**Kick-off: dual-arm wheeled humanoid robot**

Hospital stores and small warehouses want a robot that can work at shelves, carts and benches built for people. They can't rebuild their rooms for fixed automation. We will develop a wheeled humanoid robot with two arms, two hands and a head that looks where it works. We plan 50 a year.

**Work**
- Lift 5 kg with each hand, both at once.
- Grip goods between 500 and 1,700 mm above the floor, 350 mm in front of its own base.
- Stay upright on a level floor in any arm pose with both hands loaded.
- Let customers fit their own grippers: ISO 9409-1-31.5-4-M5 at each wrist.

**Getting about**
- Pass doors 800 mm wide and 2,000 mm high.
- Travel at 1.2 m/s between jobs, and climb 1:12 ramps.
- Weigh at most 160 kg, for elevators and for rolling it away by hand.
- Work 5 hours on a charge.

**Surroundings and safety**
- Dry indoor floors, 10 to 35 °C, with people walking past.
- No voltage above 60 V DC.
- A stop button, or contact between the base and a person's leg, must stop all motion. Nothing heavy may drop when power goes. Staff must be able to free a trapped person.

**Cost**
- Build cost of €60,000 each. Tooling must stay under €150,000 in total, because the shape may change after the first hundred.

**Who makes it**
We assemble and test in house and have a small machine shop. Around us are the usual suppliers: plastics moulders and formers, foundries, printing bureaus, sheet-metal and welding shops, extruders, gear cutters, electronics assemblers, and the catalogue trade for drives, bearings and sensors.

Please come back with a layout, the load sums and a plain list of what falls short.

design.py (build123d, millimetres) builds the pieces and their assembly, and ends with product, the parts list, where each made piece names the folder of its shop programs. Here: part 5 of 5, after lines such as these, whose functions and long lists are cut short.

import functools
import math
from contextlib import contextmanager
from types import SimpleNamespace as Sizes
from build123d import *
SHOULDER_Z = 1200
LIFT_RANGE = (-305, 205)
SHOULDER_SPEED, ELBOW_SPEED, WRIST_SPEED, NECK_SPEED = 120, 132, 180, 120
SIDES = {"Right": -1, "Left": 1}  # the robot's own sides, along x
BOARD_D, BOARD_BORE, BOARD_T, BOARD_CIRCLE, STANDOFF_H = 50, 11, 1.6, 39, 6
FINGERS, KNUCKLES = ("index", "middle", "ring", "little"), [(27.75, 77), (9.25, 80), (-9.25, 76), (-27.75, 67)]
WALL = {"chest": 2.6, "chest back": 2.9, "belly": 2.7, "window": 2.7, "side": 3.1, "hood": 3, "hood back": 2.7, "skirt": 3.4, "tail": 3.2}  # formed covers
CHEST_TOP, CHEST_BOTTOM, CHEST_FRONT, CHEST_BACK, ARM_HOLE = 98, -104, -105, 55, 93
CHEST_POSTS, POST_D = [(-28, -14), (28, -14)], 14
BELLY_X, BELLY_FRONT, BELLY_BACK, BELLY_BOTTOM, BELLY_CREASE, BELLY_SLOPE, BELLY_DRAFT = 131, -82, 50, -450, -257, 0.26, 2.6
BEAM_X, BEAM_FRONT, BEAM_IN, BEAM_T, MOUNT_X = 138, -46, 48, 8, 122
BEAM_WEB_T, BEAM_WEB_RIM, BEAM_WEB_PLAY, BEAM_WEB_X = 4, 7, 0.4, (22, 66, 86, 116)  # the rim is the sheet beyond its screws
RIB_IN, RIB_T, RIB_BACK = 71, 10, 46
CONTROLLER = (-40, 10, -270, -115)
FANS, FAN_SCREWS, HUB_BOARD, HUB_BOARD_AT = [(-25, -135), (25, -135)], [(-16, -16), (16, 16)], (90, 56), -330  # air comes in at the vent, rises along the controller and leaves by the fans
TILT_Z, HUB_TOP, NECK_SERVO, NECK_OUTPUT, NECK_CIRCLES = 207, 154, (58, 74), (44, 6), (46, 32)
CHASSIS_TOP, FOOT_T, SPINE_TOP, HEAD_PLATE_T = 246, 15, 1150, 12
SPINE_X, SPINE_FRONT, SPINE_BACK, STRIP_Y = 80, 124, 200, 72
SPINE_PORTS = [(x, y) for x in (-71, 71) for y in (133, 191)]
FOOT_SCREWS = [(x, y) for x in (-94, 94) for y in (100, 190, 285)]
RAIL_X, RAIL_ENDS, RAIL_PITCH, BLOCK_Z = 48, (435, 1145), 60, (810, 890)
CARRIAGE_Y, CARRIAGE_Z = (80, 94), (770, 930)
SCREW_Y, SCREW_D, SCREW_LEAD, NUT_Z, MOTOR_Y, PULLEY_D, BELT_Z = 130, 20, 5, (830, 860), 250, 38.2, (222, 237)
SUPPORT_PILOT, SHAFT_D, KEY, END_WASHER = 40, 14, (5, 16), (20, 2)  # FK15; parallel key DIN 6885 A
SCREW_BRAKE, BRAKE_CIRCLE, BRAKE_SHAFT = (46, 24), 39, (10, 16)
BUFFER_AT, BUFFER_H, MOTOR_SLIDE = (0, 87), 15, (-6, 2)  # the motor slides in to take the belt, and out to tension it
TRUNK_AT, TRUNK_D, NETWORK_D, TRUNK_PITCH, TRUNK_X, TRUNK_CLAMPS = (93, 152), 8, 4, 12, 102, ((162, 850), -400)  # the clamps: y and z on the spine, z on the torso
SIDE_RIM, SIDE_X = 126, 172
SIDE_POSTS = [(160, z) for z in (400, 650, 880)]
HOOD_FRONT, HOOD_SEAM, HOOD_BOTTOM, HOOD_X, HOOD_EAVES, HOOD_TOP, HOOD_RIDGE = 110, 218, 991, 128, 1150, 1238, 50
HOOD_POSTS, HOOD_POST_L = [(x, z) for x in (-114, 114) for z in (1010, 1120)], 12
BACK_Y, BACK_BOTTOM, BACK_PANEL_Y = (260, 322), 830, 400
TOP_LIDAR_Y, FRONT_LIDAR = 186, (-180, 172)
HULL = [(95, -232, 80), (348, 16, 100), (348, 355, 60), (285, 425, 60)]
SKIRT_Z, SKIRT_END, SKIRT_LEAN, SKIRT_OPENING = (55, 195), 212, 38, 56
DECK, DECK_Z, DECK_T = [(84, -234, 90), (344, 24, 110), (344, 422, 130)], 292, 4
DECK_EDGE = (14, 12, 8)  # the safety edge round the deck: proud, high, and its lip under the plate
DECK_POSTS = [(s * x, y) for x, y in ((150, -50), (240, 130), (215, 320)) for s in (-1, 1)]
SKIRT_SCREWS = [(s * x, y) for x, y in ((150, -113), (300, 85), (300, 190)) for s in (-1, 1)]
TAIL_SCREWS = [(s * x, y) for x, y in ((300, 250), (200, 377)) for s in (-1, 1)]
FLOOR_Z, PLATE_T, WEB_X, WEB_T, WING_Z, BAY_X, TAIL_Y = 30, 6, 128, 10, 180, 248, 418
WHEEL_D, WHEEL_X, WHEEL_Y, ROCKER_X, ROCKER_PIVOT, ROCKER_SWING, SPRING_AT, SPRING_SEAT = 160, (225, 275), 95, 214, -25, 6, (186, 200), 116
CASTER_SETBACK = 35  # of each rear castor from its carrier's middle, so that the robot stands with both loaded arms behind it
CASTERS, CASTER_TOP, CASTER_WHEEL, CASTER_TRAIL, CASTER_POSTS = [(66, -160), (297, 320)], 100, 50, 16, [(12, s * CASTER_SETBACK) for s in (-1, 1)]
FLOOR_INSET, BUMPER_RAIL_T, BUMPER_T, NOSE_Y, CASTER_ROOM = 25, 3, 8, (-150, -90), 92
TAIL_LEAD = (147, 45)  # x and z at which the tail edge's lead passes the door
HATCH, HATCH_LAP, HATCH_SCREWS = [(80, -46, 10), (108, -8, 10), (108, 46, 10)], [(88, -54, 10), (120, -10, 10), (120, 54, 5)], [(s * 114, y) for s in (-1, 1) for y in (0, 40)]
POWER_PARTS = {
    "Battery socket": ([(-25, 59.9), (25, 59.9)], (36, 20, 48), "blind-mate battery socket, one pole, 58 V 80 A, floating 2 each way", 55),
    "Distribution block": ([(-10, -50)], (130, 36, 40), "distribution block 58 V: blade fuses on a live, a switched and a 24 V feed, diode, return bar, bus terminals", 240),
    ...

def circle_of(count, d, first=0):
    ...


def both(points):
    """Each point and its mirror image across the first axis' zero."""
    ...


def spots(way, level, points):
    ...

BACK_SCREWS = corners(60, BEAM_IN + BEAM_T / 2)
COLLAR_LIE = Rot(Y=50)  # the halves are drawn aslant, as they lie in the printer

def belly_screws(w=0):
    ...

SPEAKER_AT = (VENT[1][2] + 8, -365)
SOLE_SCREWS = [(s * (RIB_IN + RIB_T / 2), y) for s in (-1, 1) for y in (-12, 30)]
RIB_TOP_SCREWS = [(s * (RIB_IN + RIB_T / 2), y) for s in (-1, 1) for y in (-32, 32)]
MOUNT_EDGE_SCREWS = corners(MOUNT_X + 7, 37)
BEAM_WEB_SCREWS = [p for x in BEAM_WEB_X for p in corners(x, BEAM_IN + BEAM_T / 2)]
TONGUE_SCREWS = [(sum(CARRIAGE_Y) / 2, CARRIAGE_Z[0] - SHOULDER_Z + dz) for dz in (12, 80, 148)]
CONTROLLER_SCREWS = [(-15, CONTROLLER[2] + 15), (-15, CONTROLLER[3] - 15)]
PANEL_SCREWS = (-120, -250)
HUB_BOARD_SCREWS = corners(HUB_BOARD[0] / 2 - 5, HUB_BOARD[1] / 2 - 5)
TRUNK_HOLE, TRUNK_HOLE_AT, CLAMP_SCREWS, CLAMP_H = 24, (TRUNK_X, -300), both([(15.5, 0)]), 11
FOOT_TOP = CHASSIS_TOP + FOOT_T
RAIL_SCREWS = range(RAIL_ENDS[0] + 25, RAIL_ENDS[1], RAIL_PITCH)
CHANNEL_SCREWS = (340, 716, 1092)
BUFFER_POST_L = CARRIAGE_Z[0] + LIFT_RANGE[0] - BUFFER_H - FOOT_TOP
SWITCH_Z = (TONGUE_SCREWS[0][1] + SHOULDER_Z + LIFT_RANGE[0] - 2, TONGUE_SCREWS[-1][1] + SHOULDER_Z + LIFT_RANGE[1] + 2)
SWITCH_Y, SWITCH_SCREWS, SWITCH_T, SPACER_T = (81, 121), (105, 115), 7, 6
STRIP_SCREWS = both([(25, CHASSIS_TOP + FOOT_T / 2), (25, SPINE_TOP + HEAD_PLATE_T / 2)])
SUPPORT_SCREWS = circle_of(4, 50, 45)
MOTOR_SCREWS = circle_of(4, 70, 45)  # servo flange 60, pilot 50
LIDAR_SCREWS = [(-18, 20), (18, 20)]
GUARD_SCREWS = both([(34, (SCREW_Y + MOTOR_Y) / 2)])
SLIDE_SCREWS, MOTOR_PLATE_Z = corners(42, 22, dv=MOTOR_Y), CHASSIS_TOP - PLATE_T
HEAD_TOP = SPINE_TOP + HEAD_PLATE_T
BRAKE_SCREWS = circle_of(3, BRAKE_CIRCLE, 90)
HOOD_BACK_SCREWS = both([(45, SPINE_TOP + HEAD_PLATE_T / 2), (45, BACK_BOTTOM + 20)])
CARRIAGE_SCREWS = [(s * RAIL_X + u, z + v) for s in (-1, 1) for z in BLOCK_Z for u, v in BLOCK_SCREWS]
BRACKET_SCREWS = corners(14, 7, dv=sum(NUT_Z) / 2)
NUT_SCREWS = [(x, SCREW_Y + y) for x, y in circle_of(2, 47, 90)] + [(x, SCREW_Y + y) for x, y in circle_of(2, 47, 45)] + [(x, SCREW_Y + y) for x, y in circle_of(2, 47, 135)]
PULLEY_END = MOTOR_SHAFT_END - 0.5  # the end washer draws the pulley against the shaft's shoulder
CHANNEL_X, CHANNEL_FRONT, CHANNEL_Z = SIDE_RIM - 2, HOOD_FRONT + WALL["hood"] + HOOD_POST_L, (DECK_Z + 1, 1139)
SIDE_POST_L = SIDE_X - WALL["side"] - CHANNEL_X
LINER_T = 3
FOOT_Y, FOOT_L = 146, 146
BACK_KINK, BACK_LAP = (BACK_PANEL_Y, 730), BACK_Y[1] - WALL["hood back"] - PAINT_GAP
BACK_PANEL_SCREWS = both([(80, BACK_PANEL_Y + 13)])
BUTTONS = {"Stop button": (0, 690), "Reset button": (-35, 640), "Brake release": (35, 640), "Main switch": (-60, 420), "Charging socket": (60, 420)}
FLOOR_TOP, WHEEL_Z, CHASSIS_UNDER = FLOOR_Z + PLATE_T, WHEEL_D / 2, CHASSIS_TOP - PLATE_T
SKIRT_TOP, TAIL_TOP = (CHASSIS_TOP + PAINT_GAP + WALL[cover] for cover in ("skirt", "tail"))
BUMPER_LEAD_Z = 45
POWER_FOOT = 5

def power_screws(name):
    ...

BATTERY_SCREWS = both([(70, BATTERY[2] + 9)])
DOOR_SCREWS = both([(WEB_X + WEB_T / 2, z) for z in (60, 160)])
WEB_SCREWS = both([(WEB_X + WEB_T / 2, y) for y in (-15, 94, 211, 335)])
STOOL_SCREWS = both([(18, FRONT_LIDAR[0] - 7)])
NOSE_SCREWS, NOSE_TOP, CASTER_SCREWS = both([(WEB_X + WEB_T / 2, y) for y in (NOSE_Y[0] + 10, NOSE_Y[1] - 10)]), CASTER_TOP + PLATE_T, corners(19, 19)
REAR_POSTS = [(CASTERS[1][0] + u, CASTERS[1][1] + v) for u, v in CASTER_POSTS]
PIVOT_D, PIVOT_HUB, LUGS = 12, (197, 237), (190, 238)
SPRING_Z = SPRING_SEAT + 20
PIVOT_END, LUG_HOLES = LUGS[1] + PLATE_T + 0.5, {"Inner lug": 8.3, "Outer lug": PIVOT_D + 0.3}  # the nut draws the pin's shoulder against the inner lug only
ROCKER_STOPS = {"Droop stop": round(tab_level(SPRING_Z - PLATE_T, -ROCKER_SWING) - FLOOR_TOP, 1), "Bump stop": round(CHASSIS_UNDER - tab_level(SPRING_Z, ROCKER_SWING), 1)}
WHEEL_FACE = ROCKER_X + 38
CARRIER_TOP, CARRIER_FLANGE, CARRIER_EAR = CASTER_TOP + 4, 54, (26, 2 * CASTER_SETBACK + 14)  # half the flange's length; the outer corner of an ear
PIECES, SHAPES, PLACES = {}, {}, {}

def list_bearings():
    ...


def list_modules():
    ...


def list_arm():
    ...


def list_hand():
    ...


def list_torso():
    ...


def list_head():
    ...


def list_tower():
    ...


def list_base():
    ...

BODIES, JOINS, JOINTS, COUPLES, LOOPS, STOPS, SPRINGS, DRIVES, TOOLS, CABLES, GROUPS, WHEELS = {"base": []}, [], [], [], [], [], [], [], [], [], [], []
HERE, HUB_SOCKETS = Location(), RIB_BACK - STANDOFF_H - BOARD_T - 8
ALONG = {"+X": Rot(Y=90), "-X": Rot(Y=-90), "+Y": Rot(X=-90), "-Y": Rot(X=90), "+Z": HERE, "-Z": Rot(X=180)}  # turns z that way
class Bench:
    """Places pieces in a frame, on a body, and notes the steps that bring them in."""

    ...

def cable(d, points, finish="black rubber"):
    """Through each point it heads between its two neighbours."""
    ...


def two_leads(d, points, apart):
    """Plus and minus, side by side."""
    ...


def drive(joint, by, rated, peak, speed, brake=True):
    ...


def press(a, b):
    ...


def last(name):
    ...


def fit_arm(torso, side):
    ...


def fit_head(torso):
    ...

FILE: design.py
def build_torso():
    torso, top = Bench(Pos(Z=SHOULDER_Z), "torso"), BEAM_IN + BEAM_T
    torso.put("Controller")
    for x, way in ((RIB_IN, "+X"), (-RIB_IN - RIB_T, "-X")):
        torso.put("Rib", way, 20, Pos(X=x))
        torso.screws("ISO4762", 4, 16, spots(way, math.copysign(RIB_IN + RIB_T, x), CONTROLLER_SCREWS))
    beam = torso.aside()
    beam.put("Lower beam plate")
    beam.several("Shoulder mount", "+Z", 20, [Rot(Z=turn) * ALONG["-X"] * Rot(Z=90) for turn in (0, 180)])
    beam.screws("ISO4762", 5, 16, spots("-Z", -top, MOUNT_EDGE_SCREWS))
    torso.mount(beam, "shoulder beam", "+Z", 20)
    torso.screws("ISO4762", 6, 20, spots("+Z", -BEAM_IN, RIB_TOP_SCREWS))
    lid = torso.aside()
    lid.put("Upper beam plate")
    pair = lid.step([lid.copy("Neck servo", Pos(Z=top)), lid.copy("Neck servo output", Pos(Z=top), "neck")], "+Z", 20)
    lid.screws("ISO4762", 4, 16, spots("-Z", BEAM_IN, circle_of(4, NECK_CIRCLES[0], 45)))
    drive("neck pan", pair, 3, 6, NECK_SPEED, False)
    torso.mount(lid, "pan drive", "+Z", 20)
    torso.screws("ISO4762", 5, 16, spots("+Z", top, MOUNT_EDGE_SCREWS))
    torso.put("Beam web", "-Y", 20)
    torso.screws("ISO4762", 4, 12, spots("-Y", BEAM_FRONT - BEAM_WEB_T, BEAM_WEB_SCREWS))

    panel = torso.aside()
    sheet = panel.put("Torso panel")
    clamp_at = [(TRUNK_X + u, TRUNK_CLAMPS[1]) for u, _ in CLAMP_SCREWS]
    panel.clinch_nuts(3, [(at, -out) for at, out in belly_screws(WALL["belly"] + 2)] + spots("-Y", RIB_BACK, clamp_at), sheet)
    board = panel.at(Pos(0, RIB_BACK, HUB_BOARD_AT) * ALONG["-Y"])
    board.several("Clinch standoff", "-Z", 15, [Pos(x, y, -2) for x, y in HUB_BOARD_SCREWS], press=sheet)
    panel.put("Grommet", "+Y", 10, Pos(TRUNK_HOLE_AT[0], RIB_BACK, TRUNK_HOLE_AT[1]) * ALONG["+Y"], snap=sheet)
    panel.put("Cable clamp", "+Y", 15, Pos(TRUNK_X, RIB_BACK + 2, TRUNK_CLAMPS[1]) * ALONG["+Y"])
    panel.screws("ISO4762", 3, 16, spots("+Y", RIB_BACK + 2 + CLAMP_H, clamp_at))
    panel.several("Fan", "-Y", 20, [Pos(x, RIB_BACK - 10, z) * ALONG["+Y"] for x, z in FANS])
    panel.screws("ISO7380", 3, 10, spots("+Y", RIB_BACK + 2, [(x + u, z + v) for x, z in FANS for u, v in FAN_SCREWS]))
    board.put("Hub board", "+Z", 15, Pos(Z=STANDOFF_H))
    board.screws("ISO7380", 2.5, 5, spots("+Z", STANDOFF_H + BOARD_T, HUB_BOARD_SCREWS))
    torso.mount(panel, "torso panel", "+Y", 80)
    torso.screws("ISO7380", 4, 10, spots("+Y", RIB_BACK + 2, both([(RIB_IN + RIB_T / 2, z) for z in PANEL_SCREWS])))

    for side in SIDES:
        fit_arm(torso, side)

    belly = torso.aside()
    shell = belly.put("Belly")
    belly.put("Window", "-Y", 40, glue=shell)
    vent = torso.aside()
    cover = vent.put("Vent cover")
    vent.put("Speaker", "+Y", 40, glue=cover)
    belly.mount(vent, "vent", "-Y", 70)
    JOINS.append([cover, shell, "glue"])
    torso.mount(belly, "belly", "-Y", 140)
    torso.screws("ISO10642", 3, 8, belly_screws())
    torso.put("Belly sole", "-Z", 15)
    torso.screws("ISO7380", 4, 12, spots("-Z", BELLY_BOTTOM - 4, SOLE_SCREWS))

    back = torso.put("Chest back", "+Y", 80)
    torso.screws("ISO7380", 4, 10, spots("+Y", CHEST_BACK, BACK_SCREWS))
    chest = torso.aside()
    front = chest.put("Chest")
    chest.several("Chest post", "+Y", 110, [Pos(x, CHEST_FRONT + WALL["chest"], z) * ALONG["+Y"] for x, z in CHEST_POSTS], glue=front)
    torso.mount(chest, "chest", "-Y", 160)
    torso.screws("TAPPING", 2.9, 9.5, spots("+Y", CHEST_BACK, CHEST_POSTS))
    torso.put("Front collar", "+Z", 90, COLLAR_LIE.inverse(), glue=front)
    torso.put("Rear collar", "+Z", 90, COLLAR_LIE.inverse(), glue=back)
    fit_head(torso)
    return torso

# ---------------------------------------------------------------- tower
def build_column():
    column = Bench()
    column.put("Column foot")
    column.put("Spine", "+Z", 20)
    column.screws("ISO4762", 8, 25, spots("-Z", CHASSIS_TOP + 8.5, SPINE_PORTS))
    column.put("Buffer post", "+Z", 20, Pos(*BUFFER_AT, FOOT_TOP))
    column.screws("ISO4762", 5, 20, spots("-Z", CHASSIS_TOP + 6, [BUFFER_AT]))
    lower_buffer = column.put("Buffer", "+Z", 20, Pos(*BUFFER_AT, FOOT_TOP + BUFFER_POST_L))
    column.several("Rail", "-Y", 40, [Pos(x, SPINE_FRONT) for x in (-RAIL_X, RAIL_X)])
    column.screws("ISO4762", 5, 16, spots("-Y", SPINE_FRONT - 9, both([(RAIL_X, z) for z in RAIL_SCREWS])))
    slider = column.at(body="torso")
    for z in BLOCK_Z:
        slider.several("Runner block", "+Z", SPINE_TOP + 50 - z, [Pos(x, SPINE_FRONT, z) for x in (-RAIL_X, RAIL_X)])

    spindle = column.aside(Pos(Y=SCREW_Y), "ball screw")
    lift = spindle.at(Pos(Y=-SCREW_Y), "torso")
    screw, nut = spindle.step([spindle.copy("Ball screw"), lift.copy("Ball nut")], "+Z", 0)
    lift.put("Nut bracket", "+Z", 370)
    lift.screws("ISO4762", 5, 20, spots("-Z", NUT_Z[0] - 10, NUT_SCREWS[2:]))
    _, sleeve_ = spindle.step([spindle.copy("Screw support", body="base"), spindle.copy("Screw support sleeve")], "-Z", 70)
    press(sleeve_, screw)  # the unit's locknut also clamps it against the screw's shoulder
    column.mount(spindle, "ball screw", [("+Z", 50), ("+Z", SPINE_TOP - CHASSIS_TOP)])
    column.screws("ISO4762", 5, 20, spots("+Z", FOOT_TOP + 8, [(x, SCREW_Y + y) for x, y in SUPPORT_SCREWS]))
    carriage = slider.put("Carriage", "-Y", 30)
    slider.screws("ISO4762", 5, 16, spots("-Y", CARRIAGE_Y[0] + 5, CARRIAGE_SCREWS + BRACKET_SCREWS))
    column.put("Motor plate", "-Z", 20)
    column.screws("ISO4762", 6, 25, spots("+Z", FOOT_TOP, SLIDE_SCREWS))
    motor = column.at(Pos(Y=MOTOR_Y))
    pair = motor.step([motor.copy("Lift motor"), motor.copy("Lift motor shaft", body="lift motor")], "+Z", 60)
    motor.screws("ISO4762", 5, 14, spots("+Z", CHASSIS_TOP + 8, MOTOR_SCREWS))
    pulleys = []
    for y, body in ((MOTOR_Y, "lift motor"), (SCREW_Y, "ball screw")):
        shaft = column.at(Pos(Y=y), body)
        shaft.put("Key", "+X", 15)
        pulleys.append(shaft.put("Pulley", "-Z", 30))
        shaft.put("End washer", "-Z", 10, Pos(Z=PULLEY_END))
        shaft.screws("ISO7380", 5, 12, spots("-Z", PULLEY_END - END_WASHER[1], [(0, 0)]))
    belt = column.copy("Belt", Pos(Y=(SCREW_Y + MOTOR_Y) / 2))
    column.steps.append({"put": [belt], "in_place": "wound"})  # it is endless, and goes over the flanges while the motor is slid in
    column.put("Belt guard", "-Z", 40)
    column.screws("ISO4762", 4, 12, spots("-Z", CHASSIS_TOP - 4, GUARD_SCREWS))

    top = column.aside()
    plate = top.put("Column head")
    top.put("Lidar", "+Z", 20, Pos(0, TOP_LIDAR_Y, HEAD_TOP))
    top.screws("ISO4762", 4, 18, spots("-Z", SPINE_TOP, [(x, TOP_LIDAR_Y + y) for x, y in LIDAR_SCREWS]))
    upper_buffer = top.put("Buffer", "-Z", 20, Pos(*BUFFER_AT, SPINE_TOP) * ALONG["-Z"])
    column.mount(top, "column head", "+Z", 40)
    column.screws("ISO4762", 8, 30, spots("+Z", HEAD_TOP, SPINE_PORTS))
    inner, outer = column.bearing(6002, "+Z", 120, Pos(0, SCREW_Y, HEAD_TOP - 9), "ball screw", "base")
    press(inner, screw)
    brake = column.at(Pos(0, SCREW_Y, HEAD_TOP))
    brake.step([brake.copy("Screw brake"), brake.copy("Screw brake hub", body="ball screw")], "+Z", 30)
    brake.screws("ISO4762", 3, 12, spots("+Z", 5, BRAKE_SCREWS))
    column.put("Front strip", "-Y", 20)
    column.screws("ISO7380", 4, 10, spots("-Y", STRIP_Y - 2, STRIP_SCREWS))
    column.put("Column cap", "+Z", 120, glue=plate)

    column.at(Pos(RAIL_X, SPINE_FRONT - 10, BLOCK_Z[0])).joint("lift", "base", "torso", "+Z", LIFT_RANGE, "slide")
    column.at(Pos(0, SCREW_Y, FOOT_TOP)).joint("ball screw", "base", "ball screw", "+Z")
    column.at(Pos(0, MOTOR_Y, FOOT_TOP)).joint("lift motor", "base", "lift motor", "+Z")
    COUPLES.append({"follows": "ball screw", "drive": "lift", "ratio": -360 / SCREW_LEAD, "between": [screw, nut], "unit": True})
    COUPLES.append({"follows": "lift motor", "drive": "ball screw", "between": pulleys, "belt": belt})
    STOPS.extend({"joint": "lift", "at": end, "between": [carriage, buffer]} for end, buffer in zip(LIFT_RANGE, (lower_buffer, upper_buffer)))
    drive("lift", pair, 1400, 2800, 200)
    return column


def fit_switches_and_clamp(column):
    for name, x in (("Switch spacer", -SPINE_X), ("Limit switch", -SPINE_X - SPACER_T)):
        column.several(name, "-X", 15, [Pos(x, 0, z) for z in SWITCH_Z])
    column.screws("ISO4762", 3, 18, spots("-X", -SPINE_X - SPACER_T - SWITCH_T, [(y, z) for z in SWITCH_Z for y in SWITCH_SCREWS]))
    clamp = column.at(Location(Plane((SPINE_X, *TRUNK_CLAMPS[0]), x_dir=(0, 1, 0), z_dir=(1, 0, 0))))
    clamp.put("Cable clamp", "+Z", 15)
    clamp.screws("ISO4762", 3, 16, spots("+Z", CLAMP_H, CLAMP_SCREWS))


def fit_tower_covers(robot):
    for side, s in SIDES.items():
        unit = robot.aside()
        cover = unit.put(f"{side} tower side")
        unit.several("Side post", (-s, 0, 0), 60, [Pos(s * (CHANNEL_X + SIDE_POST_L), y, z) * Rot(Y=-90 * s) for y, z in SIDE_POSTS], glue=cover)
        unit.put("Tower foot", (s, 0, 0), 20, Pos(s * SIDE_X, FOOT_Y, DECK_Z + 0.5) * Rot(Z=90 - 90 * s), glue=cover)
        unit.put("Side liner", (-s, 0, 0), 20, Pos(X=SIDE_RIM - LINER_T if s > 0 else -SIDE_RIM), glue=cover)
        unit.put(f"{side} channel", (-s, 0, 0), 20)
        unit.screws("TAPPING", 2.9, 9.5, spots("-X" if s > 0 else "+X", s * (CHANNEL_X - 2), SIDE_POSTS))
        robot.mount(unit, "tower side", (s, 0, 0), 60)
        robot.screws("ISO4762", 5, 12, spots("+Y", SPINE_BACK + 2, [(s * SPINE_PORTS[-1][0], z) for z in CHANNEL_SCREWS]))
    hood = robot.aside()
    shell = hood.put("Hood")
    hood.several("Hood post", "+Y", 120, [Pos(x, HOOD_FRONT + WALL["hood"], z) * ALONG["+Y"] for x, z in HOOD_POSTS], glue=shell)
    robot.mount(hood, "hood", "+Z", 280)
    robot.screws("TAPPING", 2.9, 9.5, spots("+Y", CHANNEL_FRONT + 2, HOOD_POSTS))
    panel = robot.aside()
    sheet = panel.put("Back panel")
    panel.clinch_nuts(4, spots("-Y", BACK_LAP - 2, HOOD_BACK_SCREWS[2:]), sheet)
    for name, (x, z) in BUTTONS.items():
        hole = panel.at(Pos(x, BACK_PANEL_Y, z) * ALONG["+Y"])
        hole.put(name, "+Z", 50)
        hole.put("Panel nut", "-Z", 45, Pos(Z=-7))
    panel.several("Tail light", "+Y", 20, [Pos(X=x) for x in (-108, 108)], glue=sheet)
    robot.mount(panel, "back panel", "+Y", 120)
    robot.screws("ISO7380", 4, 6, spots("+Z", DECK_Z + 2, BACK_PANEL_SCREWS))
    robot.put("Hood back", "+Y", 130)
    robot.screws("ISO10642", 4, 10, spots("+Y", BACK_Y[0], HOOD_BACK_SCREWS[:2]) + spots("+Y", BACK_Y[1], HOOD_BACK_SCREWS[2:]))


# ---------------------------------------------------------------- base
def fit_caster(bench, name, at, top):
    """A castor under a plate whose upper face lies at top."""
    swivel, axle = bench.at(Pos(*at), name), Pos(0, CASTER_TRAIL, CASTER_WHEEL / 2)
    wheel = swivel.copy("Caster wheel", axle * ALONG["+X"], name + " wheel")
    bench.step([bench.copy("Caster plate", Pos(*at)), swivel.copy("Caster fork"), wheel], "-Z", 70)
    bench.at(Pos(*at)).screws("ISO4762", 5, top - CASTER_TOP + 6, spots("+Z", top, CASTER_SCREWS))
    swivel.at(Pos(Z=75)).joint(name, "base", name, "+Z")
    swivel.at(axle).joint(name + " wheel", name, name + " wheel", "+X")
    WHEELS.append([name + " wheel", wheel])


def fit_rear_caster(robot, side):
    s, unit = SIDES[side], robot.aside()
    at = (s * CASTERS[1][0], CASTERS[1][1])
    carrier = unit.at(Pos(*at) * Rot(Z=90 - 90 * s))
    carrier.put("Caster carrier", place=Pos(Y=-s * CASTER_SETBACK))
    fit_caster(unit, f"{side.lower()} rear caster", at, CARRIER_TOP)
    carrier.several("Rear caster post", "+Z", 20, [Pos(x, y, CARRIER_TOP) for x, y in CASTER_POSTS])
    carrier.screws("ISO4762", 8, 20, spots("-Z", CASTER_TOP, CASTER_POSTS))
    robot.mount(unit, "caster", [("-Z", 10), ("+Y", 230)])


def fit_nose(robot):
    nose, stool = robot.aside(), robot.aside()
    nose.put("Nose plate")
    for side, s in SIDES.items():
        fit_caster(nose, f"{side.lower()} front caster", (s * CASTERS[0][0], CASTERS[0][1]), NOSE_TOP)
    stool.clinch_nuts(4, spots("+Z", NOSE_TOP + 3, STOOL_SCREWS), stool.put("Lidar stool"))
    stool.put("Lidar", "+Z", 20, Pos(0, *FRONT_LIDAR))
    stool.screws("ISO4762", 4, 10, spots("-Z", FRONT_LIDAR[1] - 3, [(x, FRONT_LIDAR[0] + y) for x, y in LIDAR_SCREWS]))
    nose.mount(stool, "front lidar", "+Z", 20)
    nose.screws("ISO4762", 4, 12, spots("-Z", CASTER_TOP, STOOL_SCREWS))
    robot.mount(nose, "nose", "+Z", 120)
    robot.screws("ISO4762", 6, 16, spots("+Z", NOSE_TOP, NOSE_SCREWS))


def fit_rocker(robot, side):
    s, name = SIDES[side], side.lower()
    outward, spring_at = ALONG["+X" if s > 0 else "-X"], (s * SPRING_AT[0], SPRING_AT[1])
    robot.put("Spring guide", "+Z", 20, Pos(*spring_at, FLOOR_TOP))
    robot.screws("ISO4762", 6, 16, spots("-Z", FLOOR_Z, [spring_at]))
    stop = robot.put("Droop stop", "+Z", 220, Pos(*spring_at, FLOOR_TOP), glue=last("Floor"))
    unit = robot.aside(body=f"{name} rocker")
    pivot, axle = unit.at(Pos(0, ROCKER_PIVOT, WHEEL_Z) * outward), unit.at(Pos(0, WHEEL_Y, WHEEL_Z) * outward)
    rocker = unit.put(f"{side} rocker")
    hub = pivot.put("Rocker hub", "+Z", 40, weld=rocker)
    pivot.put("Rocker bush", "-Z", 20, Pos(Z=PIVOT_HUB[0]), press=hub)
    pivot.put("Rocker bush", "+Z", 20, Pos(Z=PIVOT_HUB[1]) * ALONG["-Z"], press=hub)
    wheel = axle.at(body=f"{name} wheel")
    pair = axle.step([axle.copy("Wheel drive"), wheel.copy("Wheel drive hub")], "-Z", 110)
    axle.screws("ISO7380", 6, 16, spots("+Z", ROCKER_X + PLATE_T, circle_of(4, 84, 45)))
    WHEELS.append([wheel.body, wheel.put("Wheel", "+Z", 50)])
    wheel.screws("ISO4762", 6, 18, spots("+Z", WHEEL_FACE + 8, circle_of(4, 44)))
    robot.mount(unit, "drive rocker", "+Z", 260)
    pin = Bench(pivot.frame, "base", robot.steps)
    pin.put("Rocker pin", "+Z", 80)
    pin.put("Lock nut M8", "-Z", 20, Pos(Z=LUGS[0]) * ALONG["-Z"])
    spring = robot.put("Rocker spring", "+Z", 120, Pos(*spring_at, SPRING_Z))
    SPRINGS.append({"copy": spring, "from": ["base", [*spring_at, CHASSIS_UNDER]], "to": [unit.body, [*spring_at, SPRING_Z]]})
    robot.at(Pos(s * sum(PIVOT_HUB) / 2, ROCKER_PIVOT, WHEEL_Z)).joint(unit.body, "base", unit.body, "+X", (-ROCKER_SWING, ROCKER_SWING))  # it droops only into a dip
    STOPS.append({"joint": unit.body, "at": -ROCKER_SWING, "between": [rocker, stop]})
    robot.at(Pos(s * ROCKER_X, WHEEL_Y, WHEEL_Z)).joint(wheel.body, unit.body, wheel.body, "+X")
    drive(wheel.body, pair, 18, 50, 1075)
    return rocker


def build_base():
    robot = Bench()
    floor = robot.put("Floor")
    rail = robot.put("Bumper rail", "-Z", 40, weld=floor)
    for s in (-1, 1):
        web = robot.put("Web", "+Z", 20, Pos(X=WEB_X if s > 0 else -WEB_X - WEB_T), weld=floor)
        robot.put("Wing", (s, 0, 0), 20, Pos(Z=WING_Z + PLATE_T / 2) * Rot(Y=90 - 90 * s), weld=web)
        robot.put("Battery guide", "+Z", 220, Pos(Z=FLOOR_TOP + PLATE_T / 2) * Rot(Y=90 - 90 * s), weld=web)
        for name, x in zip(LUG_HOLES, LUGS):
            robot.put(name, "+Z", 20, Pos(x if s > 0 else -x - PLATE_T, ROCKER_PIVOT), weld=floor)
    rockers = {}
    for side, s in SIDES.items():
        rockers[side] = fit_rocker(robot, side)
        fit_rear_caster(robot, side)
    robot.screws("ISO4762", 8, 20, spots("+Z", WING_Z + PLATE_T, both(REAR_POSTS)))
    for name, (places, *_) in POWER_PARTS.items():
        way = ("+Z", 220) if places[0][1] < SKIRT_END else ("+Y", 190)
        robot.several(name, *way, [Pos(x, y, FLOOR_TOP) for x, y in places])
    robot.screws("ISO4762", 4, 10, spots("+Z", FLOOR_TOP + POWER_FOOT, [p for name in POWER_PARTS for p in power_screws(name)]))
    fit_nose(robot)

    lid = robot.aside()
    plate = lid.put("Top plate")
    lid.put("Plinth", "+Z", 20, weld=plate)
    lid.several("Deck post", "+Z", 50, [Pos(x, y, CHASSIS_TOP) for x, y in DECK_POSTS], weld=plate)
    for side, s in SIDES.items():
        stop = lid.put("Bump stop", "-Z", 20, Pos(s * SPRING_AT[0], SPRING_AT[1], CHASSIS_UNDER - ROCKER_STOPS["Bump stop"]), glue=plate)
        STOPS.append({"joint": f"{side.lower()} rocker", "at": ROCKER_SWING, "between": [rockers[side], stop]})
    robot.mount(lid, "top plate", "+Z", 280)
    robot.screws("ISO4762", 6, 16, spots("+Z", CHASSIS_TOP, WEB_SCREWS + both([SPRING_AT])))
    robot.put("Battery", "+Y", 360)
    robot.screws("ISO4762", 6, 10, spots("+Z", FLOOR_TOP + 4, BATTERY_SCREWS))
    door = robot.aside()
    tail_rail = door.put("Tail rail", "-Z", 40, weld=door.put("Battery door"))
    door.put("Tail edge", "-Z", 40, glue=tail_rail)
    robot.mount(door, "battery door", "+Y", 220)
    robot.screws("ISO7380", 4, 10, spots("+Y", TAIL_Y + 2, DOOR_SCREWS))
    robot.put("Bumper", "-Z", 40, glue=rail)
    for name, way, top, screws in (("Skirt", "-Y", SKIRT_TOP, SKIRT_SCREWS), ("Tail cover", "+Y", TAIL_TOP, TAIL_SCREWS)):
        robot.put(name, way, 460)
        robot.screws("ISO7380", 4, 8, spots("+Z", top, screws))
    deck = robot.aside()
    deck.put("Deck edge", "-Z", 20, glue=deck.put("Deck"))
    robot.mount(deck, "deck", "+Z", 20)
    robot.screws("ISO10642", 4, 12, spots("+Z", DECK_Z, DECK_POSTS))
    robot.put("Hatch", "+Z", 60)
    robot.screws("ISO7380", 4, 8, spots("+Z", CHASSIS_TOP + 2, HATCH_SCREWS))
    return robot


def lay_base_cables(robot, torso):
    above = lambda p, by=35: (p[0], p[1], p[2] + by)

    def terminal(name, k=0, dx=0, dy=0):
        places, size, *_ = POWER_PARTS[name]
        return places[k][0] + dx, places[k][1] + dy, FLOOR_TOP + size[2]

    def wire(d, start, via, end, finish="black rubber"):
        cable(d, robot.run(start, above(start), *via, above(end), end), finish)

    def to_panel(d, start, via, name, dx=0, finish="black rubber"):
        x, z = BUTTONS[name][0] + dx, BUTTONS[name][1]
        cable(d, robot.run(start, above(start, 60), *via, (x, 70, 205), (x, 280, 204), (x, 328, 240), (x, 332, z - 40), (x, BACK_PANEL_Y - 54, z - 6), (x, BACK_PANEL_Y - 40, z)), finish)

    way = lambda k, dy=0: terminal("Distribution block", dx=8 * k - 48, dy=dy)  # thirteen ways in a row
    aft = lambda s, dz=0: [(s * 40, 45, 196 + dz), (s * 100, 130, 196 + dz), (s * 120, 160, 196 + dz), (s * 160, 190, 180 + dz), (s * 160, 235, 140 + dz)]
    first, second, relay = (functools.partial(terminal, *unit) for unit in (("Contactor", 0), ("Contactor", 1), ("Safety relay", 0)))

    # 48 V
    wire(6, terminal("Battery socket", 0), [(-60, 42, 140)], terminal("Main fuse", dy=10), "red rubber")
    wire(6, terminal("Battery socket", 1), [(24, 35, 155), (26, -20, 155)], way(9, 4))
    to_panel(6, terminal("Main fuse", dy=-10), [(-84, 30, 185)], "Main switch", -4, "red rubber")
    to_panel(6, first(dy=10), [], "Main switch", 4, "red rubber")
    wire(4, first(dx=-8, dy=10), [(-62, -15, 150)], way(0, 4), "red rubber")
    wire(6, first(dy=-10), [(-25, 0, 150)], second(dy=-10), "red rubber")
    wire(6, second(dy=10), [(-10, -15, 160)], way(3, 4), "red rubber")
    wire(6, first(dx=-8, dy=-10), [(-80, -28, 135)], terminal("Precharge unit", dx=8), "red rubber")
    wire(2, terminal("Precharge unit", dx=-8), [(-75, -52, 135)], way(3, -4), "red rubber")
    to_panel(7, way(1, 4), [(0, -15, 185)], "Charging socket")
    wire(5, way(0, -4), [(-60, -20, 175), *aft(-1, -6)], terminal("Converter", dy=10))
    wire(5, way(8, 4), [(50, -30, 160), (85, -5, 140)], terminal("Braking resistor"))
    for k, (name, unit, s) in enumerate((("Wheel driver", 0, -1), ("Wheel driver", 1, 1), ("Lift driver", 0, 1)), 4):
        wire(7, way(k, 4), [(s * 12, -15, 180), *aft(s, 0 if k < 6 else -7)], terminal(name, unit))
    for k, s in enumerate((-1, 1)):
        start = terminal("Wheel driver", k, dy=-14)
        cable(6, robot.run(start, above(start, 25), (s * 170, 230, 125), (s * 152, 180, 110)) + robot.at(body=f"{'left' if k else 'right'} rocker").run((s * 150, 155, 90), (s * 150, WHEEL_Y + 42, WHEEL_Z)))
    start = terminal("Lift driver", dy=-14)
    cable(6, robot.run(start, above(start, 25), (165, 290, 140), (155, 200, 185), (120, 175, 198), (80, 230, 200), (40, 300, 203), (25, 330, 245), (15, 330, 325), (0, 312, 359), (0, MOTOR_Y + 42, CHASSIS_TOP + 115)))

    # 24 V, the stop circuit and the network
    start = terminal("Converter", dy=-14)
    supply = [start, above(start, 25), (-165, 290, 140), (-155, 200, 185), (-118, 165, 200)]
    cable(5, robot.run(*supply, (-40, 60, 205), (-32, -20, 175), above(way(2)), way(2)))
    for s in (-1, 1):
        two_leads(1.5, robot.run(way(11), above(way(11)), (20, -15, 178), (-45, 60, 196), (-60, 230, 203), (s * 30, 300, 203), (s * 88, 330, 245), (s * 100, 360, 520), (s * 108, 385, 580), (s * 108, BACK_PANEL_Y - 2, 590)), (0.8, 0, 0))
    wire(3, way(9, -4), [(40, -36, 165)], relay(dx=-6, dy=-14))
    wire(3, way(10), [(58, -50, 122)], terminal("Network switch", dx=-16))
    for k, (via, coil) in enumerate((([(0, 14, 175)], first(dx=10)), ([(26, 10, 168)], second(dx=10)), ([(0, -25, 180), (-80, -42, 150)], terminal("Precharge unit")))):
        wire(3, relay(dx=-8, dy=8 - 7 * k), via, coil)
    to_panel(3, relay(), [], "Stop button")
    to_panel(3, relay(dx=-4, dy=14), [], "Reset button")
    to_panel(4, way(12, 4), [(35, -15, 185)], "Brake release")
    wire(4, relay(dx=4, dy=-14), [(36, -30, 178)], way(10, 4))
    start, nose = relay(dx=8, dy=12), HULL[0][1] + FLOOR_INSET - BUMPER_RAIL_T
    cable(2, robot.run(start, above(start), (40, -55, 175), (10, -80, 125), (0, -83, 80), (0, -112, BUMPER_LEAD_Z + 3), (0, -180, BUMPER_LEAD_Z), (0, nose, BUMPER_LEAD_Z)))
    start, (x, z) = relay(dx=8, dy=4), TAIL_LEAD  # this lead unplugs behind the battery door
    cable(2, robot.run(start, above(start), (75, 60, 184), (105, 130, 183), (122, 160, 180), (x, 195, 165), (x, 260, 110), (x, 370, 62), (x, 400, z + 1), (x, TAIL_Y + 2 + BUMPER_RAIL_T, z)))
    start, under = relay(dx=8, dy=-12), DECK_Z - DECK_T - 3
    cable(2, robot.run(start, above(start), (40, -70, 200), (32, -140, 222), (32, -158, 250), (35, -172, under - 10), (38, -192, under - 2), (39, -210, under), (40, DECK[0][1] + DECK_EDGE[2], under)))
    start = terminal("Lift driver", dx=-12, dy=12)
    climb = [(30, 300, 480), (30, 232, 800), (40, 230, 1150), (44, 222, HEAD_TOP + 12), (44, 160, HEAD_TOP + 13), (36, SCREW_Y + 4, HEAD_TOP + 13), (SCREW_BRAKE[0] / 2, SCREW_Y, HEAD_TOP + 13)]
    cable(3, robot.run(start, above(start, 25), (160, 290, 135), (150, 200, 180), (120, 180, 192), (88, 230, 196), (52, 300, 203), (45, 330, 245), *climb))
    start = terminal("Network switch", dx=-8)
    cable(4, robot.run(start, above(start, 60), (40, -62, 190), (0, -95, 198), (0, -125, 192), (0, FRONT_LIDAR[0] + 31, 190)))
    start = terminal("Network switch", dx=4)
    cable(4, robot.run(start, above(start, 80), (80, 20, 195), (30, 120, 195), (-20, 290, 200), (-25, 330, 245), (-30, 300, 480), (-30, 232, 800), (0, 230, 1150), (0, 229, 1172), (0, TOP_LIDAR_Y + 31, 1182)))
    x, y = TRUNK_AT
    for z in SWITCH_Z:
        start, side = terminal("Lift driver", dx=12), -SPINE_X - SPACER_T - SWITCH_T / 2
        cable(2, robot.run(start, above(start, 25), (165, 290, 145), (155, 200, 190), (118, 170, 203), (-50, 160, 201), (-x, y, 240), (-x, y, 300), (-x, y, z - 40), (side, SWITCH_Y[1] + 14, z - 4), (side, SWITCH_Y[1], z)))

    # power and data hang between their two clamps in a loop beside the front strip
    (clamp_y, clamp_z), torso_z = TRUNK_CLAMPS
    to_hub = lambda u: [(u + 14, 0, HUB_BOARD_AT - 21), (u, 18, HUB_BOARD_AT - 21), (u, HUB_SOCKETS, HUB_BOARD_AT - 21)]
    for d, start, s, end in ((TRUNK_D, way(7, 4), -1, to_hub(18)), (TRUNK_D, way(7, -4), 1, to_hub(-22)), (NETWORK_D, terminal("Network switch", dx=16), 0, [(48, 0, -300), (44, -10, CONTROLLER[2])])):
        aside, lane, middle, over = s * TRUNK_PITCH / 2, TRUNK_X + s * TRUNK_PITCH / 2, d / 2 - 0.2, 7 * (s == 0)
        up = [start, above(start, 60), (70 + aside, -10, 185), (78 + aside, 90, 200), (x, y + aside, 240), (x, y + aside, 300), (SPINE_X + 6, clamp_y + aside, clamp_z - 80)]
        up += [(SPINE_X + middle, clamp_y + aside, clamp_z + dz) for dz in (-12, 12)]
        loop = [(lane - 14, 138 + aside, clamp_z + 48), (lane - 8, 113, clamp_z + 18), (lane, 112, clamp_z - 60), (lane, 112, 560), (lane, 86, 530)]
        down = [(lane, 60, torso_z - 90), *((lane, RIB_BACK + 2 + middle, torso_z + dz) for dz in (-12, 12)), (lane, 72 + over, -335)]
        inside = [(TRUNK_X + 4.5 * s, RIB_BACK + dy, TRUNK_HOLE_AT[1] + over) for dy in (8, -6)] + [(100 + 4.5 * s, 14, -308 + over), (92 + 4.5 * s, -2, -330 + over - aside), (68, -3, -342 + 3 * over - 2 * aside)]
        cable(d, robot.run(*up, *loop) + torso.run(*down, *inside, *end))
    cable(5, torso.run((0, HUB_SOCKETS, HUB_BOARD_AT), (0, 12, HUB_BOARD_AT + 6), (0, 0, -295), (0, 0, CONTROLLER[2])))
    for u, z in FANS:
        two_leads(1.2, torso.run((u * 0.3, HUB_SOCKETS, HUB_BOARD_AT - 21), (u * 0.6, 24, HUB_BOARD_AT), (u * 1.6, 28, -280), (u, 40, z - 50), (u, 41, z - 20)), (1, 0, 0))
    two_leads(1.2, torso.run((0, -20, CONTROLLER[2]), (0, -30, -320), (0, -60, -358), (0, SPEAKER_AT[0] + 4, SPEAKER_AT[1])), (1, 0, 0))


def build_robot():
    for list_parts in (list_bearings, list_modules, list_arm, list_hand, list_torso, list_head, list_tower, list_base):
        list_parts()
    robot = build_base()
    robot.mount(build_column(), "column", "+Z", 90)
    robot.screws("ISO4762", 6, 25, spots("+Z", FOOT_TOP, FOOT_SCREWS))
    fit_switches_and_clamp(robot)
    robot.mount(build_torso(), "torso", "-Y", 60)
    torso = robot.at(Pos(Z=SHOULDER_Z), "torso")
    torso.screws("ISO7380", 6, 20, spots("-X", -RIB_IN - RIB_T, TONGUE_SCREWS) + spots("+X", RIB_IN + RIB_T, TONGUE_SCREWS))
    fit_tower_covers(robot)
    lay_base_cables(robot, torso)
    return GROUPS + robot.steps


def pose(**angles):
    """The same move for both arms, as mirror images of each other."""
    mirrored_axes = ("shoulder_pitch", "arm_twist", "forearm_twist", "wrist_roll")
    return {f"{side.lower()} {axis.replace('_', ' ')}": angle * (-s if axis in mirrored_axes else 1) for axis, angle in angles.items() for side, s in SIDES.items()}


def copies(name):
    return [place * SHAPES[name] for place in PLACES[name]]


if __name__ == "__main__":
    order = build_robot()
    assembly = Compound(children=[
        *copies("Floor"),  # Floor
        *copies("Bumper rail"),  # Bumper rail
        *copies("Web"),  # Web
        *copies("Wing"),  # Wing
        *copies("Battery guide"),  # Battery guide
        *copies("Inner lug"),  # Inner lug
        *copies("Outer lug"),  # Outer lug
        *copies("Spring guide"),  # Spring guide
        *copies("Cap screw M6x16"),  # Cap screw M6x16
        *copies("Droop stop"),  # Droop stop
        *copies("Right rocker"),  # Right rocker
        *copies("Rocker hub"),  # Rocker hub
        *copies("Rocker bush"),  # Rocker bush
        *copies("Wheel drive"),  # Wheel drive
        *copies("Wheel drive hub"),  # Wheel drive hub
        *copies("Button screw M6x16"),  # Button screw M6x16
        *copies("Wheel"),  # Wheel
        *copies("Cap screw M6x18"),  # Cap screw M6x18
        *copies("Rocker pin"),  # Rocker pin
        *copies("Lock nut M8"),  # Lock nut M8
        *copies("Rocker spring"),  # Rocker spring
        *copies("Caster carrier"),  # Caster carrier
        *copies("Caster wheel"),  # Caster wheel
        *copies("Caster plate"),  # Caster plate
        *copies("Caster fork"),  # Caster fork
        *copies("Cap screw M5x10"),  # Cap screw M5x10
        *copies("Rear caster post"),  # Rear caster post
        *copies("Cap screw M8x20"),  # Cap screw M8x20
        *copies("Left rocker"),  # Left rocker
        *copies("Battery socket"),  # Battery socket
        *copies("Distribution block"),  # Distribution block
        *copies("Precharge unit"),  # Precharge unit
        *copies("Network switch"),  # Network switch
        *copies("Main fuse"),  # Main fuse
        *copies("Contactor"),  # Contactor
        *copies("Safety relay"),  # Safety relay
        *copies("Braking resistor"),  # Braking resistor
        *copies("Wheel driver"),  # Wheel driver
        *copies("Lift driver"),  # Lift driver
        *copies("Converter"),  # Converter
        *copies("Cap screw M4x10"),  # Cap screw M4x10
        *copies("Nose plate"),  # Nose plate
        *copies("Cap screw M5x12"),  # Cap screw M5x12
        *copies("Lidar stool"),  # Lidar stool
        *copies("Clinch nut M4"),  # Clinch nut M4
        *copies("Lidar"),  # Lidar
        *copies("Cap screw M4x12"),  # Cap screw M4x12
        *copies("Top plate"),  # Top plate
        *copies("Plinth"),  # Plinth
        *copies("Deck post"),  # Deck post
        *copies("Bump stop"),  # Bump stop
        *copies("Battery"),  # Battery
        *copies("Cap screw M6x10"),  # Cap screw M6x10
        *copies("Battery door"),  # Battery door
        *copies("Tail rail"),  # Tail rail
        *copies("Tail edge"),  # Tail edge
        *copies("Button screw M4x10"),  # Button screw M4x10
        *copies("Bumper"),  # Bumper
        *copies("Skirt"),  # Skirt
        *copies("Button screw M4x8"),  # Button screw M4x8
        *copies("Tail cover"),  # Tail cover
        *copies("Deck"),  # Deck
        *copies("Deck edge"),  # Deck edge
        *copies("Countersunk screw M4x12"),  # Countersunk screw M4x12
        *copies("Hatch"),  # Hatch
        *copies("Column foot"),  # Column foot
        *copies("Spine"),  # Spine
        *copies("Cap screw M8x25"),  # Cap screw M8x25
        *copies("Buffer post"),  # Buffer post
        *copies("Cap screw M5x20"),  # Cap screw M5x20
        *copies("Buffer"),  # Buffer
        *copies("Rail"),  # Rail
        *copies("Cap screw M5x16"),  # Cap screw M5x16
        *copies("Runner block"),  # Runner block
        *copies("Ball screw"),  # Ball screw
        *copies("Ball nut"),  # Ball nut
        *copies("Nut bracket"),  # Nut bracket
        *copies("Screw support"),  # Screw support
        *copies("Screw support sleeve"),  # Screw support sleeve
        *copies("Carriage"),  # Carriage
        *copies("Motor plate"),  # Motor plate
        *copies("Cap screw M6x25"),  # Cap screw M6x25
        *copies("Lift motor"),  # Lift motor
        *copies("Lift motor shaft"),  # Lift motor shaft
        *copies("Cap screw M5x14"),  # Cap screw M5x14
        *copies("Key"),  # Key
        *copies("Pulley"),  # Pulley
        *copies("End washer"),  # End washer
        *copies("Button screw M5x12"),  # Button screw M5x12
        *copies("Belt"),  # Belt
        *copies("Belt guard"),  # Belt guard
        *copies("Column head"),  # Column head
        *copies("Cap screw M4x18"),  # Cap screw M4x18
        *copies("Cap screw M8x30"),  # Cap screw M8x30

        *copies("Bearing 6002 inner ring"),  # Bearing 6002 inner ring
        *copies("Bearing 6002 outer ring"),  # Bearing 6002 outer ring
        *copies("Screw brake"),  # Screw brake
        *copies("Screw brake hub"),  # Screw brake hub
        *copies("Cap screw M3x12"),  # Cap screw M3x12
        *copies("Front strip"),  # Front strip
        *copies("Column cap"),  # Column cap
        *copies("Switch spacer"),  # Switch spacer
        *copies("Limit switch"),  # Limit switch
        *copies("Cap screw M3x18"),  # Cap screw M3x18
        *copies("Cable clamp"),  # Cable clamp
        *copies("Cap screw M3x16"),  # Cap screw M3x16
        *copies("Controller"),  # Controller
        *copies("Rib"),  # Rib
        *copies("Cap screw M4x16"),  # Cap screw M4x16
        *copies("Lower beam plate"),  # Lower beam plate
        *copies("Shoulder mount"),  # Shoulder mount
        *copies("Cap screw M6x20"),  # Cap screw M6x20
        *copies("Upper beam plate"),  # Upper beam plate
        *copies("Neck servo"),  # Neck servo
        *copies("Neck servo output"),  # Neck servo output
        *copies("Beam web"),  # Beam web
        *copies("Torso panel"),  # Torso panel
        *copies("Clinch nut M3"),  # Clinch nut M3
        *copies("Clinch standoff"),  # Clinch standoff
        *copies("Grommet"),  # Grommet
        *copies("Fan"),  # Fan
        *copies("Button screw M3x10"),  # Button screw M3x10
        *copies("Hub board"),  # Hub board
        *copies("Button screw M2.5x5"),  # Button screw M2.5x5
        *copies("Large motor housing"),  # Large motor housing
        *copies("Large wave washer"),  # Large wave washer
        *copies("Bearing 6804 inner ring"),  # Bearing 6804 inner ring
        *copies("Bearing 6804 outer ring"),  # Bearing 6804 outer ring
        *copies("Large brake"),  # Large brake
        *copies("Large brake disc"),  # Large brake disc
        *copies("Standoff with 12 stud"),  # Standoff with 12 stud
        *copies("Large stator"),  # Large stator
        *copies("Large rotor shaft"),  # Large rotor shaft
        *copies("Tube bush 14x16"),  # Tube bush 14x16
        *copies("Large rotor"),  # Large rotor
        *copies("Large torque disc"),  # Large torque disc
        *copies("Large flexspline"),  # Large flexspline
        *copies("Large wave generator"),  # Large wave generator
        *copies("Large rigid ring"),  # Large rigid ring
        *copies("Large output seal"),  # Large output seal
        *copies("Large cable tube"),  # Large cable tube
        *copies("Large motor encoder ring"),  # Large motor encoder ring
        *copies("Large output encoder ring"),  # Large output encoder ring
        *copies("Cap screw M4x30"),  # Cap screw M4x30
        *copies("Driver board"),  # Driver board
        *copies("Large output flange"),  # Large output flange
        *copies("Dowel 4x12"),  # Dowel 4x12
        *copies("Shoulder"),  # Shoulder
        *copies("Bearing 6816 inner ring"),  # Bearing 6816 inner ring
        *copies("Bearing 6816 outer ring"),  # Bearing 6816 outer ring
        *copies("Large fork"),  # Large fork
        *copies("Large trunnion"),  # Large trunnion
        *copies("Large cap"),  # Large cap
        *copies("Cap screw M2.5x8"),  # Cap screw M2.5x8
        *copies("Medium motor housing"),  # Medium motor housing
        *copies("Medium wave washer"),  # Medium wave washer
        *copies("Medium brake"),  # Medium brake
        *copies("Medium brake disc"),  # Medium brake disc
        *copies("Medium stator"),  # Medium stator
        *copies("Medium rotor shaft"),  # Medium rotor shaft
        *copies("Medium rotor"),  # Medium rotor
        *copies("Medium torque disc"),  # Medium torque disc
        *copies("Medium flexspline"),  # Medium flexspline
        *copies("Medium wave generator"),  # Medium wave generator
        *copies("Medium rigid ring"),  # Medium rigid ring
        *copies("Medium output seal"),  # Medium output seal
        *copies("Medium cable tube"),  # Medium cable tube
        *copies("Medium motor encoder ring"),  # Medium motor encoder ring
        *copies("Medium output encoder ring"),  # Medium output encoder ring
        *copies("Cap screw M3x25"),  # Cap screw M3x25
        *copies("Medium output flange"),  # Medium output flange
        *copies("Elbow"),  # Elbow
        *copies("Bearing 6713 inner ring"),  # Bearing 6713 inner ring
        *copies("Bearing 6713 outer ring"),  # Bearing 6713 outer ring
        *copies("Medium fork"),  # Medium fork
        *copies("Medium trunnion"),  # Medium trunnion
        *copies("Cap screw M4x14"),  # Cap screw M4x14
        *copies("Medium cap"),  # Medium cap
        *copies("Small motor housing"),  # Small motor housing
        *copies("Small wave washer"),  # Small wave washer
        *copies("Bearing 6802 inner ring"),  # Bearing 6802 inner ring
        *copies("Bearing 6802 outer ring"),  # Bearing 6802 outer ring
        *copies("Small brake"),  # Small brake
        *copies("Small brake disc"),  # Small brake disc
        *copies("Standoff with 10 stud"),  # Standoff with 10 stud
        *copies("Small stator"),  # Small stator
        *copies("Small rotor shaft"),  # Small rotor shaft
        *copies("Tube bush 10x12"),  # Tube bush 10x12
        *copies("Small rotor"),  # Small rotor
        *copies("Small torque disc"),  # Small torque disc
        *copies("Small flexspline"),  # Small flexspline
        *copies("Small wave generator"),  # Small wave generator
        *copies("Small rigid ring"),  # Small rigid ring
        *copies("Small output seal"),  # Small output seal
        *copies("Small cable tube"),  # Small cable tube
        *copies("Small motor encoder ring"),  # Small motor encoder ring
        *copies("Small output encoder ring"),  # Small output encoder ring
        *copies("Cap screw M2.5x16"),  # Cap screw M2.5x16
        *copies("Small output flange"),  # Small output flange
        *copies("Dowel 3x10"),  # Dowel 3x10
        *copies("Cap screw M3x10"),  # Cap screw M3x10
        *copies("Forearm"),  # Forearm
        *copies("Countersunk screw M3x10"),  # Countersunk screw M3x10
        *copies("Wrist cross"),  # Wrist cross
        *copies("Bearing 6710 inner ring"),  # Bearing 6710 inner ring
        *copies("Bearing 6710 outer ring"),  # Bearing 6710 outer ring
        *copies("Wrist fork"),  # Wrist fork
        *copies("Wrist cap"),  # Wrist cap
        *copies("Small cap"),  # Small cap
        *copies("Force sensor"),  # Force sensor
        *copies("Hand adapter"),  # Hand adapter
        *copies("Button screw M4x12"),  # Button screw M4x12
        *copies("Bearing F6805 inner ring"),  # Bearing F6805 inner ring
        *copies("Bearing F6805 outer ring"),  # Bearing F6805 outer ring
        *copies("Bearing 6705 inner ring"),  # Bearing 6705 inner ring
        *copies("Bearing 6705 outer ring"),  # Bearing 6705 outer ring
        *copies("Wrist gear"),  # Wrist gear
        *copies("Wrist pivot"),  # Wrist pivot
        *copies("Cap screw M3x14"),  # Cap screw M3x14
        *copies("Cable bush"),  # Cable bush
        *copies("Pitch encoder ring"),  # Pitch encoder ring
        *copies("Pitch encoder head"),  # Pitch encoder head
        *copies("Wrist pinion"),  # Wrist pinion
        *copies("Large idler"),  # Large idler
        *copies("Idler rollers"),  # Idler rollers
        *copies("Idler pin"),  # Idler pin
        *copies("Countersunk screw M4x10"),  # Countersunk screw M4x10
        *copies("Small idler"),  # Small idler
        *copies("Forearm cover"),  # Forearm cover
        *copies("Right palm"),  # Right palm
        *copies("Finger servo"),  # Finger servo
        *copies("Finger sector"),  # Finger sector
        *copies("Coupler"),  # Coupler
        *copies("Fingertip"),  # Fingertip
        *copies("Pin 2x8"),  # Pin 2x8
        *copies("Finger pad"),  # Finger pad
        *copies("Phalanx"),  # Phalanx
        *copies("Cap screw M2x8"),  # Cap screw M2x8
        *copies("Pin 2x14"),  # Pin 2x14
        *copies("Little fingertip"),  # Little fingertip
        *copies("Palm pad"),  # Palm pad
        *copies("Right thumb root"),  # Right thumb root
        *copies("Thumb tip"),  # Thumb tip
        *copies("Hand controller"),  # Hand controller
        *copies("Right hand back"),  # Right hand back
        *copies("Tapping screw 2.2x9.5"),  # Tapping screw 2.2x9.5
        *copies("Tapping screw 2.9x16"),  # Tapping screw 2.9x16
        *copies("Left palm"),  # Left palm
        *copies("Left thumb root"),  # Left thumb root
        *copies("Left hand back"),  # Left hand back
        *copies("Belly"),  # Belly
        *copies("Window"),  # Window
        *copies("Vent cover"),  # Vent cover
        *copies("Speaker"),  # Speaker
        *copies("Countersunk screw M3x8"),  # Countersunk screw M3x8
        *copies("Belly sole"),  # Belly sole
        *copies("Chest back"),  # Chest back
        *copies("Chest"),  # Chest
        *copies("Chest post"),  # Chest post
        *copies("Tapping screw 2.9x9.5"),  # Tapping screw 2.9x9.5
        *copies("Front collar"),  # Front collar
        *copies("Rear collar"),  # Rear collar
        *copies("Neck hub"),  # Neck hub
        *copies("Tilt mount"),  # Tilt mount
        *copies("Neck cover"),  # Neck cover
        *copies("Driven cheek"),  # Driven cheek
        *copies("Idler cheek"),  # Idler cheek
        *copies("Head base"),  # Head base
        *copies("Depth camera"),  # Depth camera
        *copies("Visor"),  # Visor
        *copies("Right light guide"),  # Right light guide
        *copies("Head light"),  # Head light
        *copies("Left light guide"),  # Left light guide
        *copies("Head crown"),  # Head crown
        *copies("Button screw M6x20"),  # Button screw M6x20
        *copies("Right tower side"),  # Right tower side
        *copies("Side post"),  # Side post
        *copies("Tower foot"),  # Tower foot
        *copies("Side liner"),  # Side liner
        *copies("Right channel"),  # Right channel
        *copies("Left tower side"),  # Left tower side
        *copies("Left channel"),  # Left channel
        *copies("Hood"),  # Hood
        *copies("Hood post"),  # Hood post
        *copies("Back panel"),  # Back panel
        *copies("Stop button"),  # Stop button
        *copies("Panel nut"),  # Panel nut
        *copies("Reset button"),  # Reset button
        *copies("Brake release"),  # Brake release
        *copies("Main switch"),  # Main switch
        *copies("Charging socket"),  # Charging socket
        *copies("Tail light"),  # Tail light
        *copies("Button screw M4x6"),  # Button screw M4x6
        *copies("Hood back"),  # Hood back
    ])

    product = {
        "name": "Dual-arm wheeled humanoid robot with lifting torso",
        "yearly": 50,
        "pieces": PIECES,
        "bodies": BODIES,
        "joins": JOINS,  # screws in metal threads are set with medium thread lock, and are class 12.9 in the arms
        "joints": JOINTS,
        "stops": STOPS,
        "loops": LOOPS,
        "couples": COUPLES,
        "springs": SPRINGS,
        "rolls": {"along": [0, -1, 0], "wheels": WHEELS},
        "drives": DRIVES,
        "tools": TOOLS,
        # 48 V: battery, its two sockets, the 60 A main fuse and the main switch. From there a live feed goes to the distribution block, for the converter (10 A)
        #   and the charging socket (25 A), and a switched feed through two contactors in series, the second of which the precharge unit bridges for a second;
        #   its thin return has a 5 A fuse at the block. The switched ways feed the wheel drivers and the lift driver (30 A each), the braking resistor (10 A),
        #   and by the first trunk cable (20 A) the hub board, which gives each arm 10 A behind its own fuse. Each black cable holds its own return, to the
        #   block's bar; those of the three drivers also hold CAN, there and back.
        # Each joint's driver board takes 48 V and CAN from the board before it, through that joint's cable tube, on two PTFE cores a pole (0.5 mm2 each, 0.35 in the
        #   wrist), which bear the fuse's 10 A. A lead is threaded with its contacts crimped on, and its far housing is clicked on afterwards. The board feeds its
        #   motor (8, 5 or 2 A peak in a phase) and, pulsed to 24 V, its brake, and reads the magnet and the code disc with sensors on its underside. The sixth also
        #   reads the pitch axis' encoder; the seventh feeds the force sensor and, behind the sensor's 2 A fuse, the hand. Shoulder, elbow and wrist together,
        #   with the payload and at full speed, draw 8.5 A from the bus; the controller holds each arm to 9 A.
        # 24 V, 12 A: the converter supplies, through the block's fuses, the tail lights (2 A), the safety relay with the coils, the network switch with both lidars,
        #   and by the second trunk cable, which also holds CAN and the stop lines, the hub board: controller (4 A), head lights and fans. The neck servos (2.5 A)
        #   have a core of their own in it, behind two contacts of the safety relay. The lift driver feeds and reads the limit switches, and releases the motor's
        #   brake and the screw's; it closes both if the motor loses its load. The controller has its own cable to the network switch, gives the camera 5 V over USB,
        #   by a lead that is threaded down from the head, and drives the speaker.
        # 12 V, 2 A: each hand controller; the finger servos plug straight into it, and the thumb's two by leads.
        # Stop: the stop button, any safety edge (the two lower ones are in series), the charging socket's pilot, or the controller when a lidar sees something within stopping distance, opens the
        #   safety relay's two channels. Both contactors drop, the neck loses its supply, all brakes close, and the controller, which stays on, is told. Only the
        #   reset button closes the relay again. No part carries more than 58 V, so none is earthed.
        # Brake release: while its key is held, 24 V (7.5 A fuse, diode) reaches either the arms' feed or the wheels' brakes. A driver that wakes below 36 V opens its
        #   brake and shorts its motor, so that an arm sinks slowly and can be pushed aside; with the wheels free, the robot can be rolled away.
        #   A hand that wakes below 36 V opens its fingers while the button on its back is pressed.
        # Speed: 1.5 m/s forward with the torso low and the arms folded; 0.3 m/s in any other pose, and in reverse.
        "cables": CABLES,
        "order": order,
        "show": [
            {"move": {"roll": 250, "lift": -120, **pose(shoulder_roll=-112, arm_twist=-90, elbow_bend=-10, wrist_pitch=-50)}, "seconds": 2},
            {"move": {"lift": -260, "neck tilt": 30, "neck pan": 20, **pose(shoulder_pitch=25, elbow_bend=-25, forearm_twist=35, wrist_roll=20, thumb=-15, thumb_swing=30, **dict.fromkeys(FINGERS, -10))}, "seconds": 1.3},
            {"move": {"neck pan": -20, **pose(thumb=0, **dict.fromkeys(FINGERS, 14))}, "seconds": 0.8},
            {"move": {"lift": 120, "neck tilt": 0, "neck pan": 0, **pose(shoulder_pitch=55, elbow_bend=0, forearm_twist=-20, wrist_pitch=-30, wrist_roll=-15)}, "seconds": 2},
        ],
        "spec": {"grams": 136000, "volts": 48, "watts": 290, "run_hours": 5},
    }
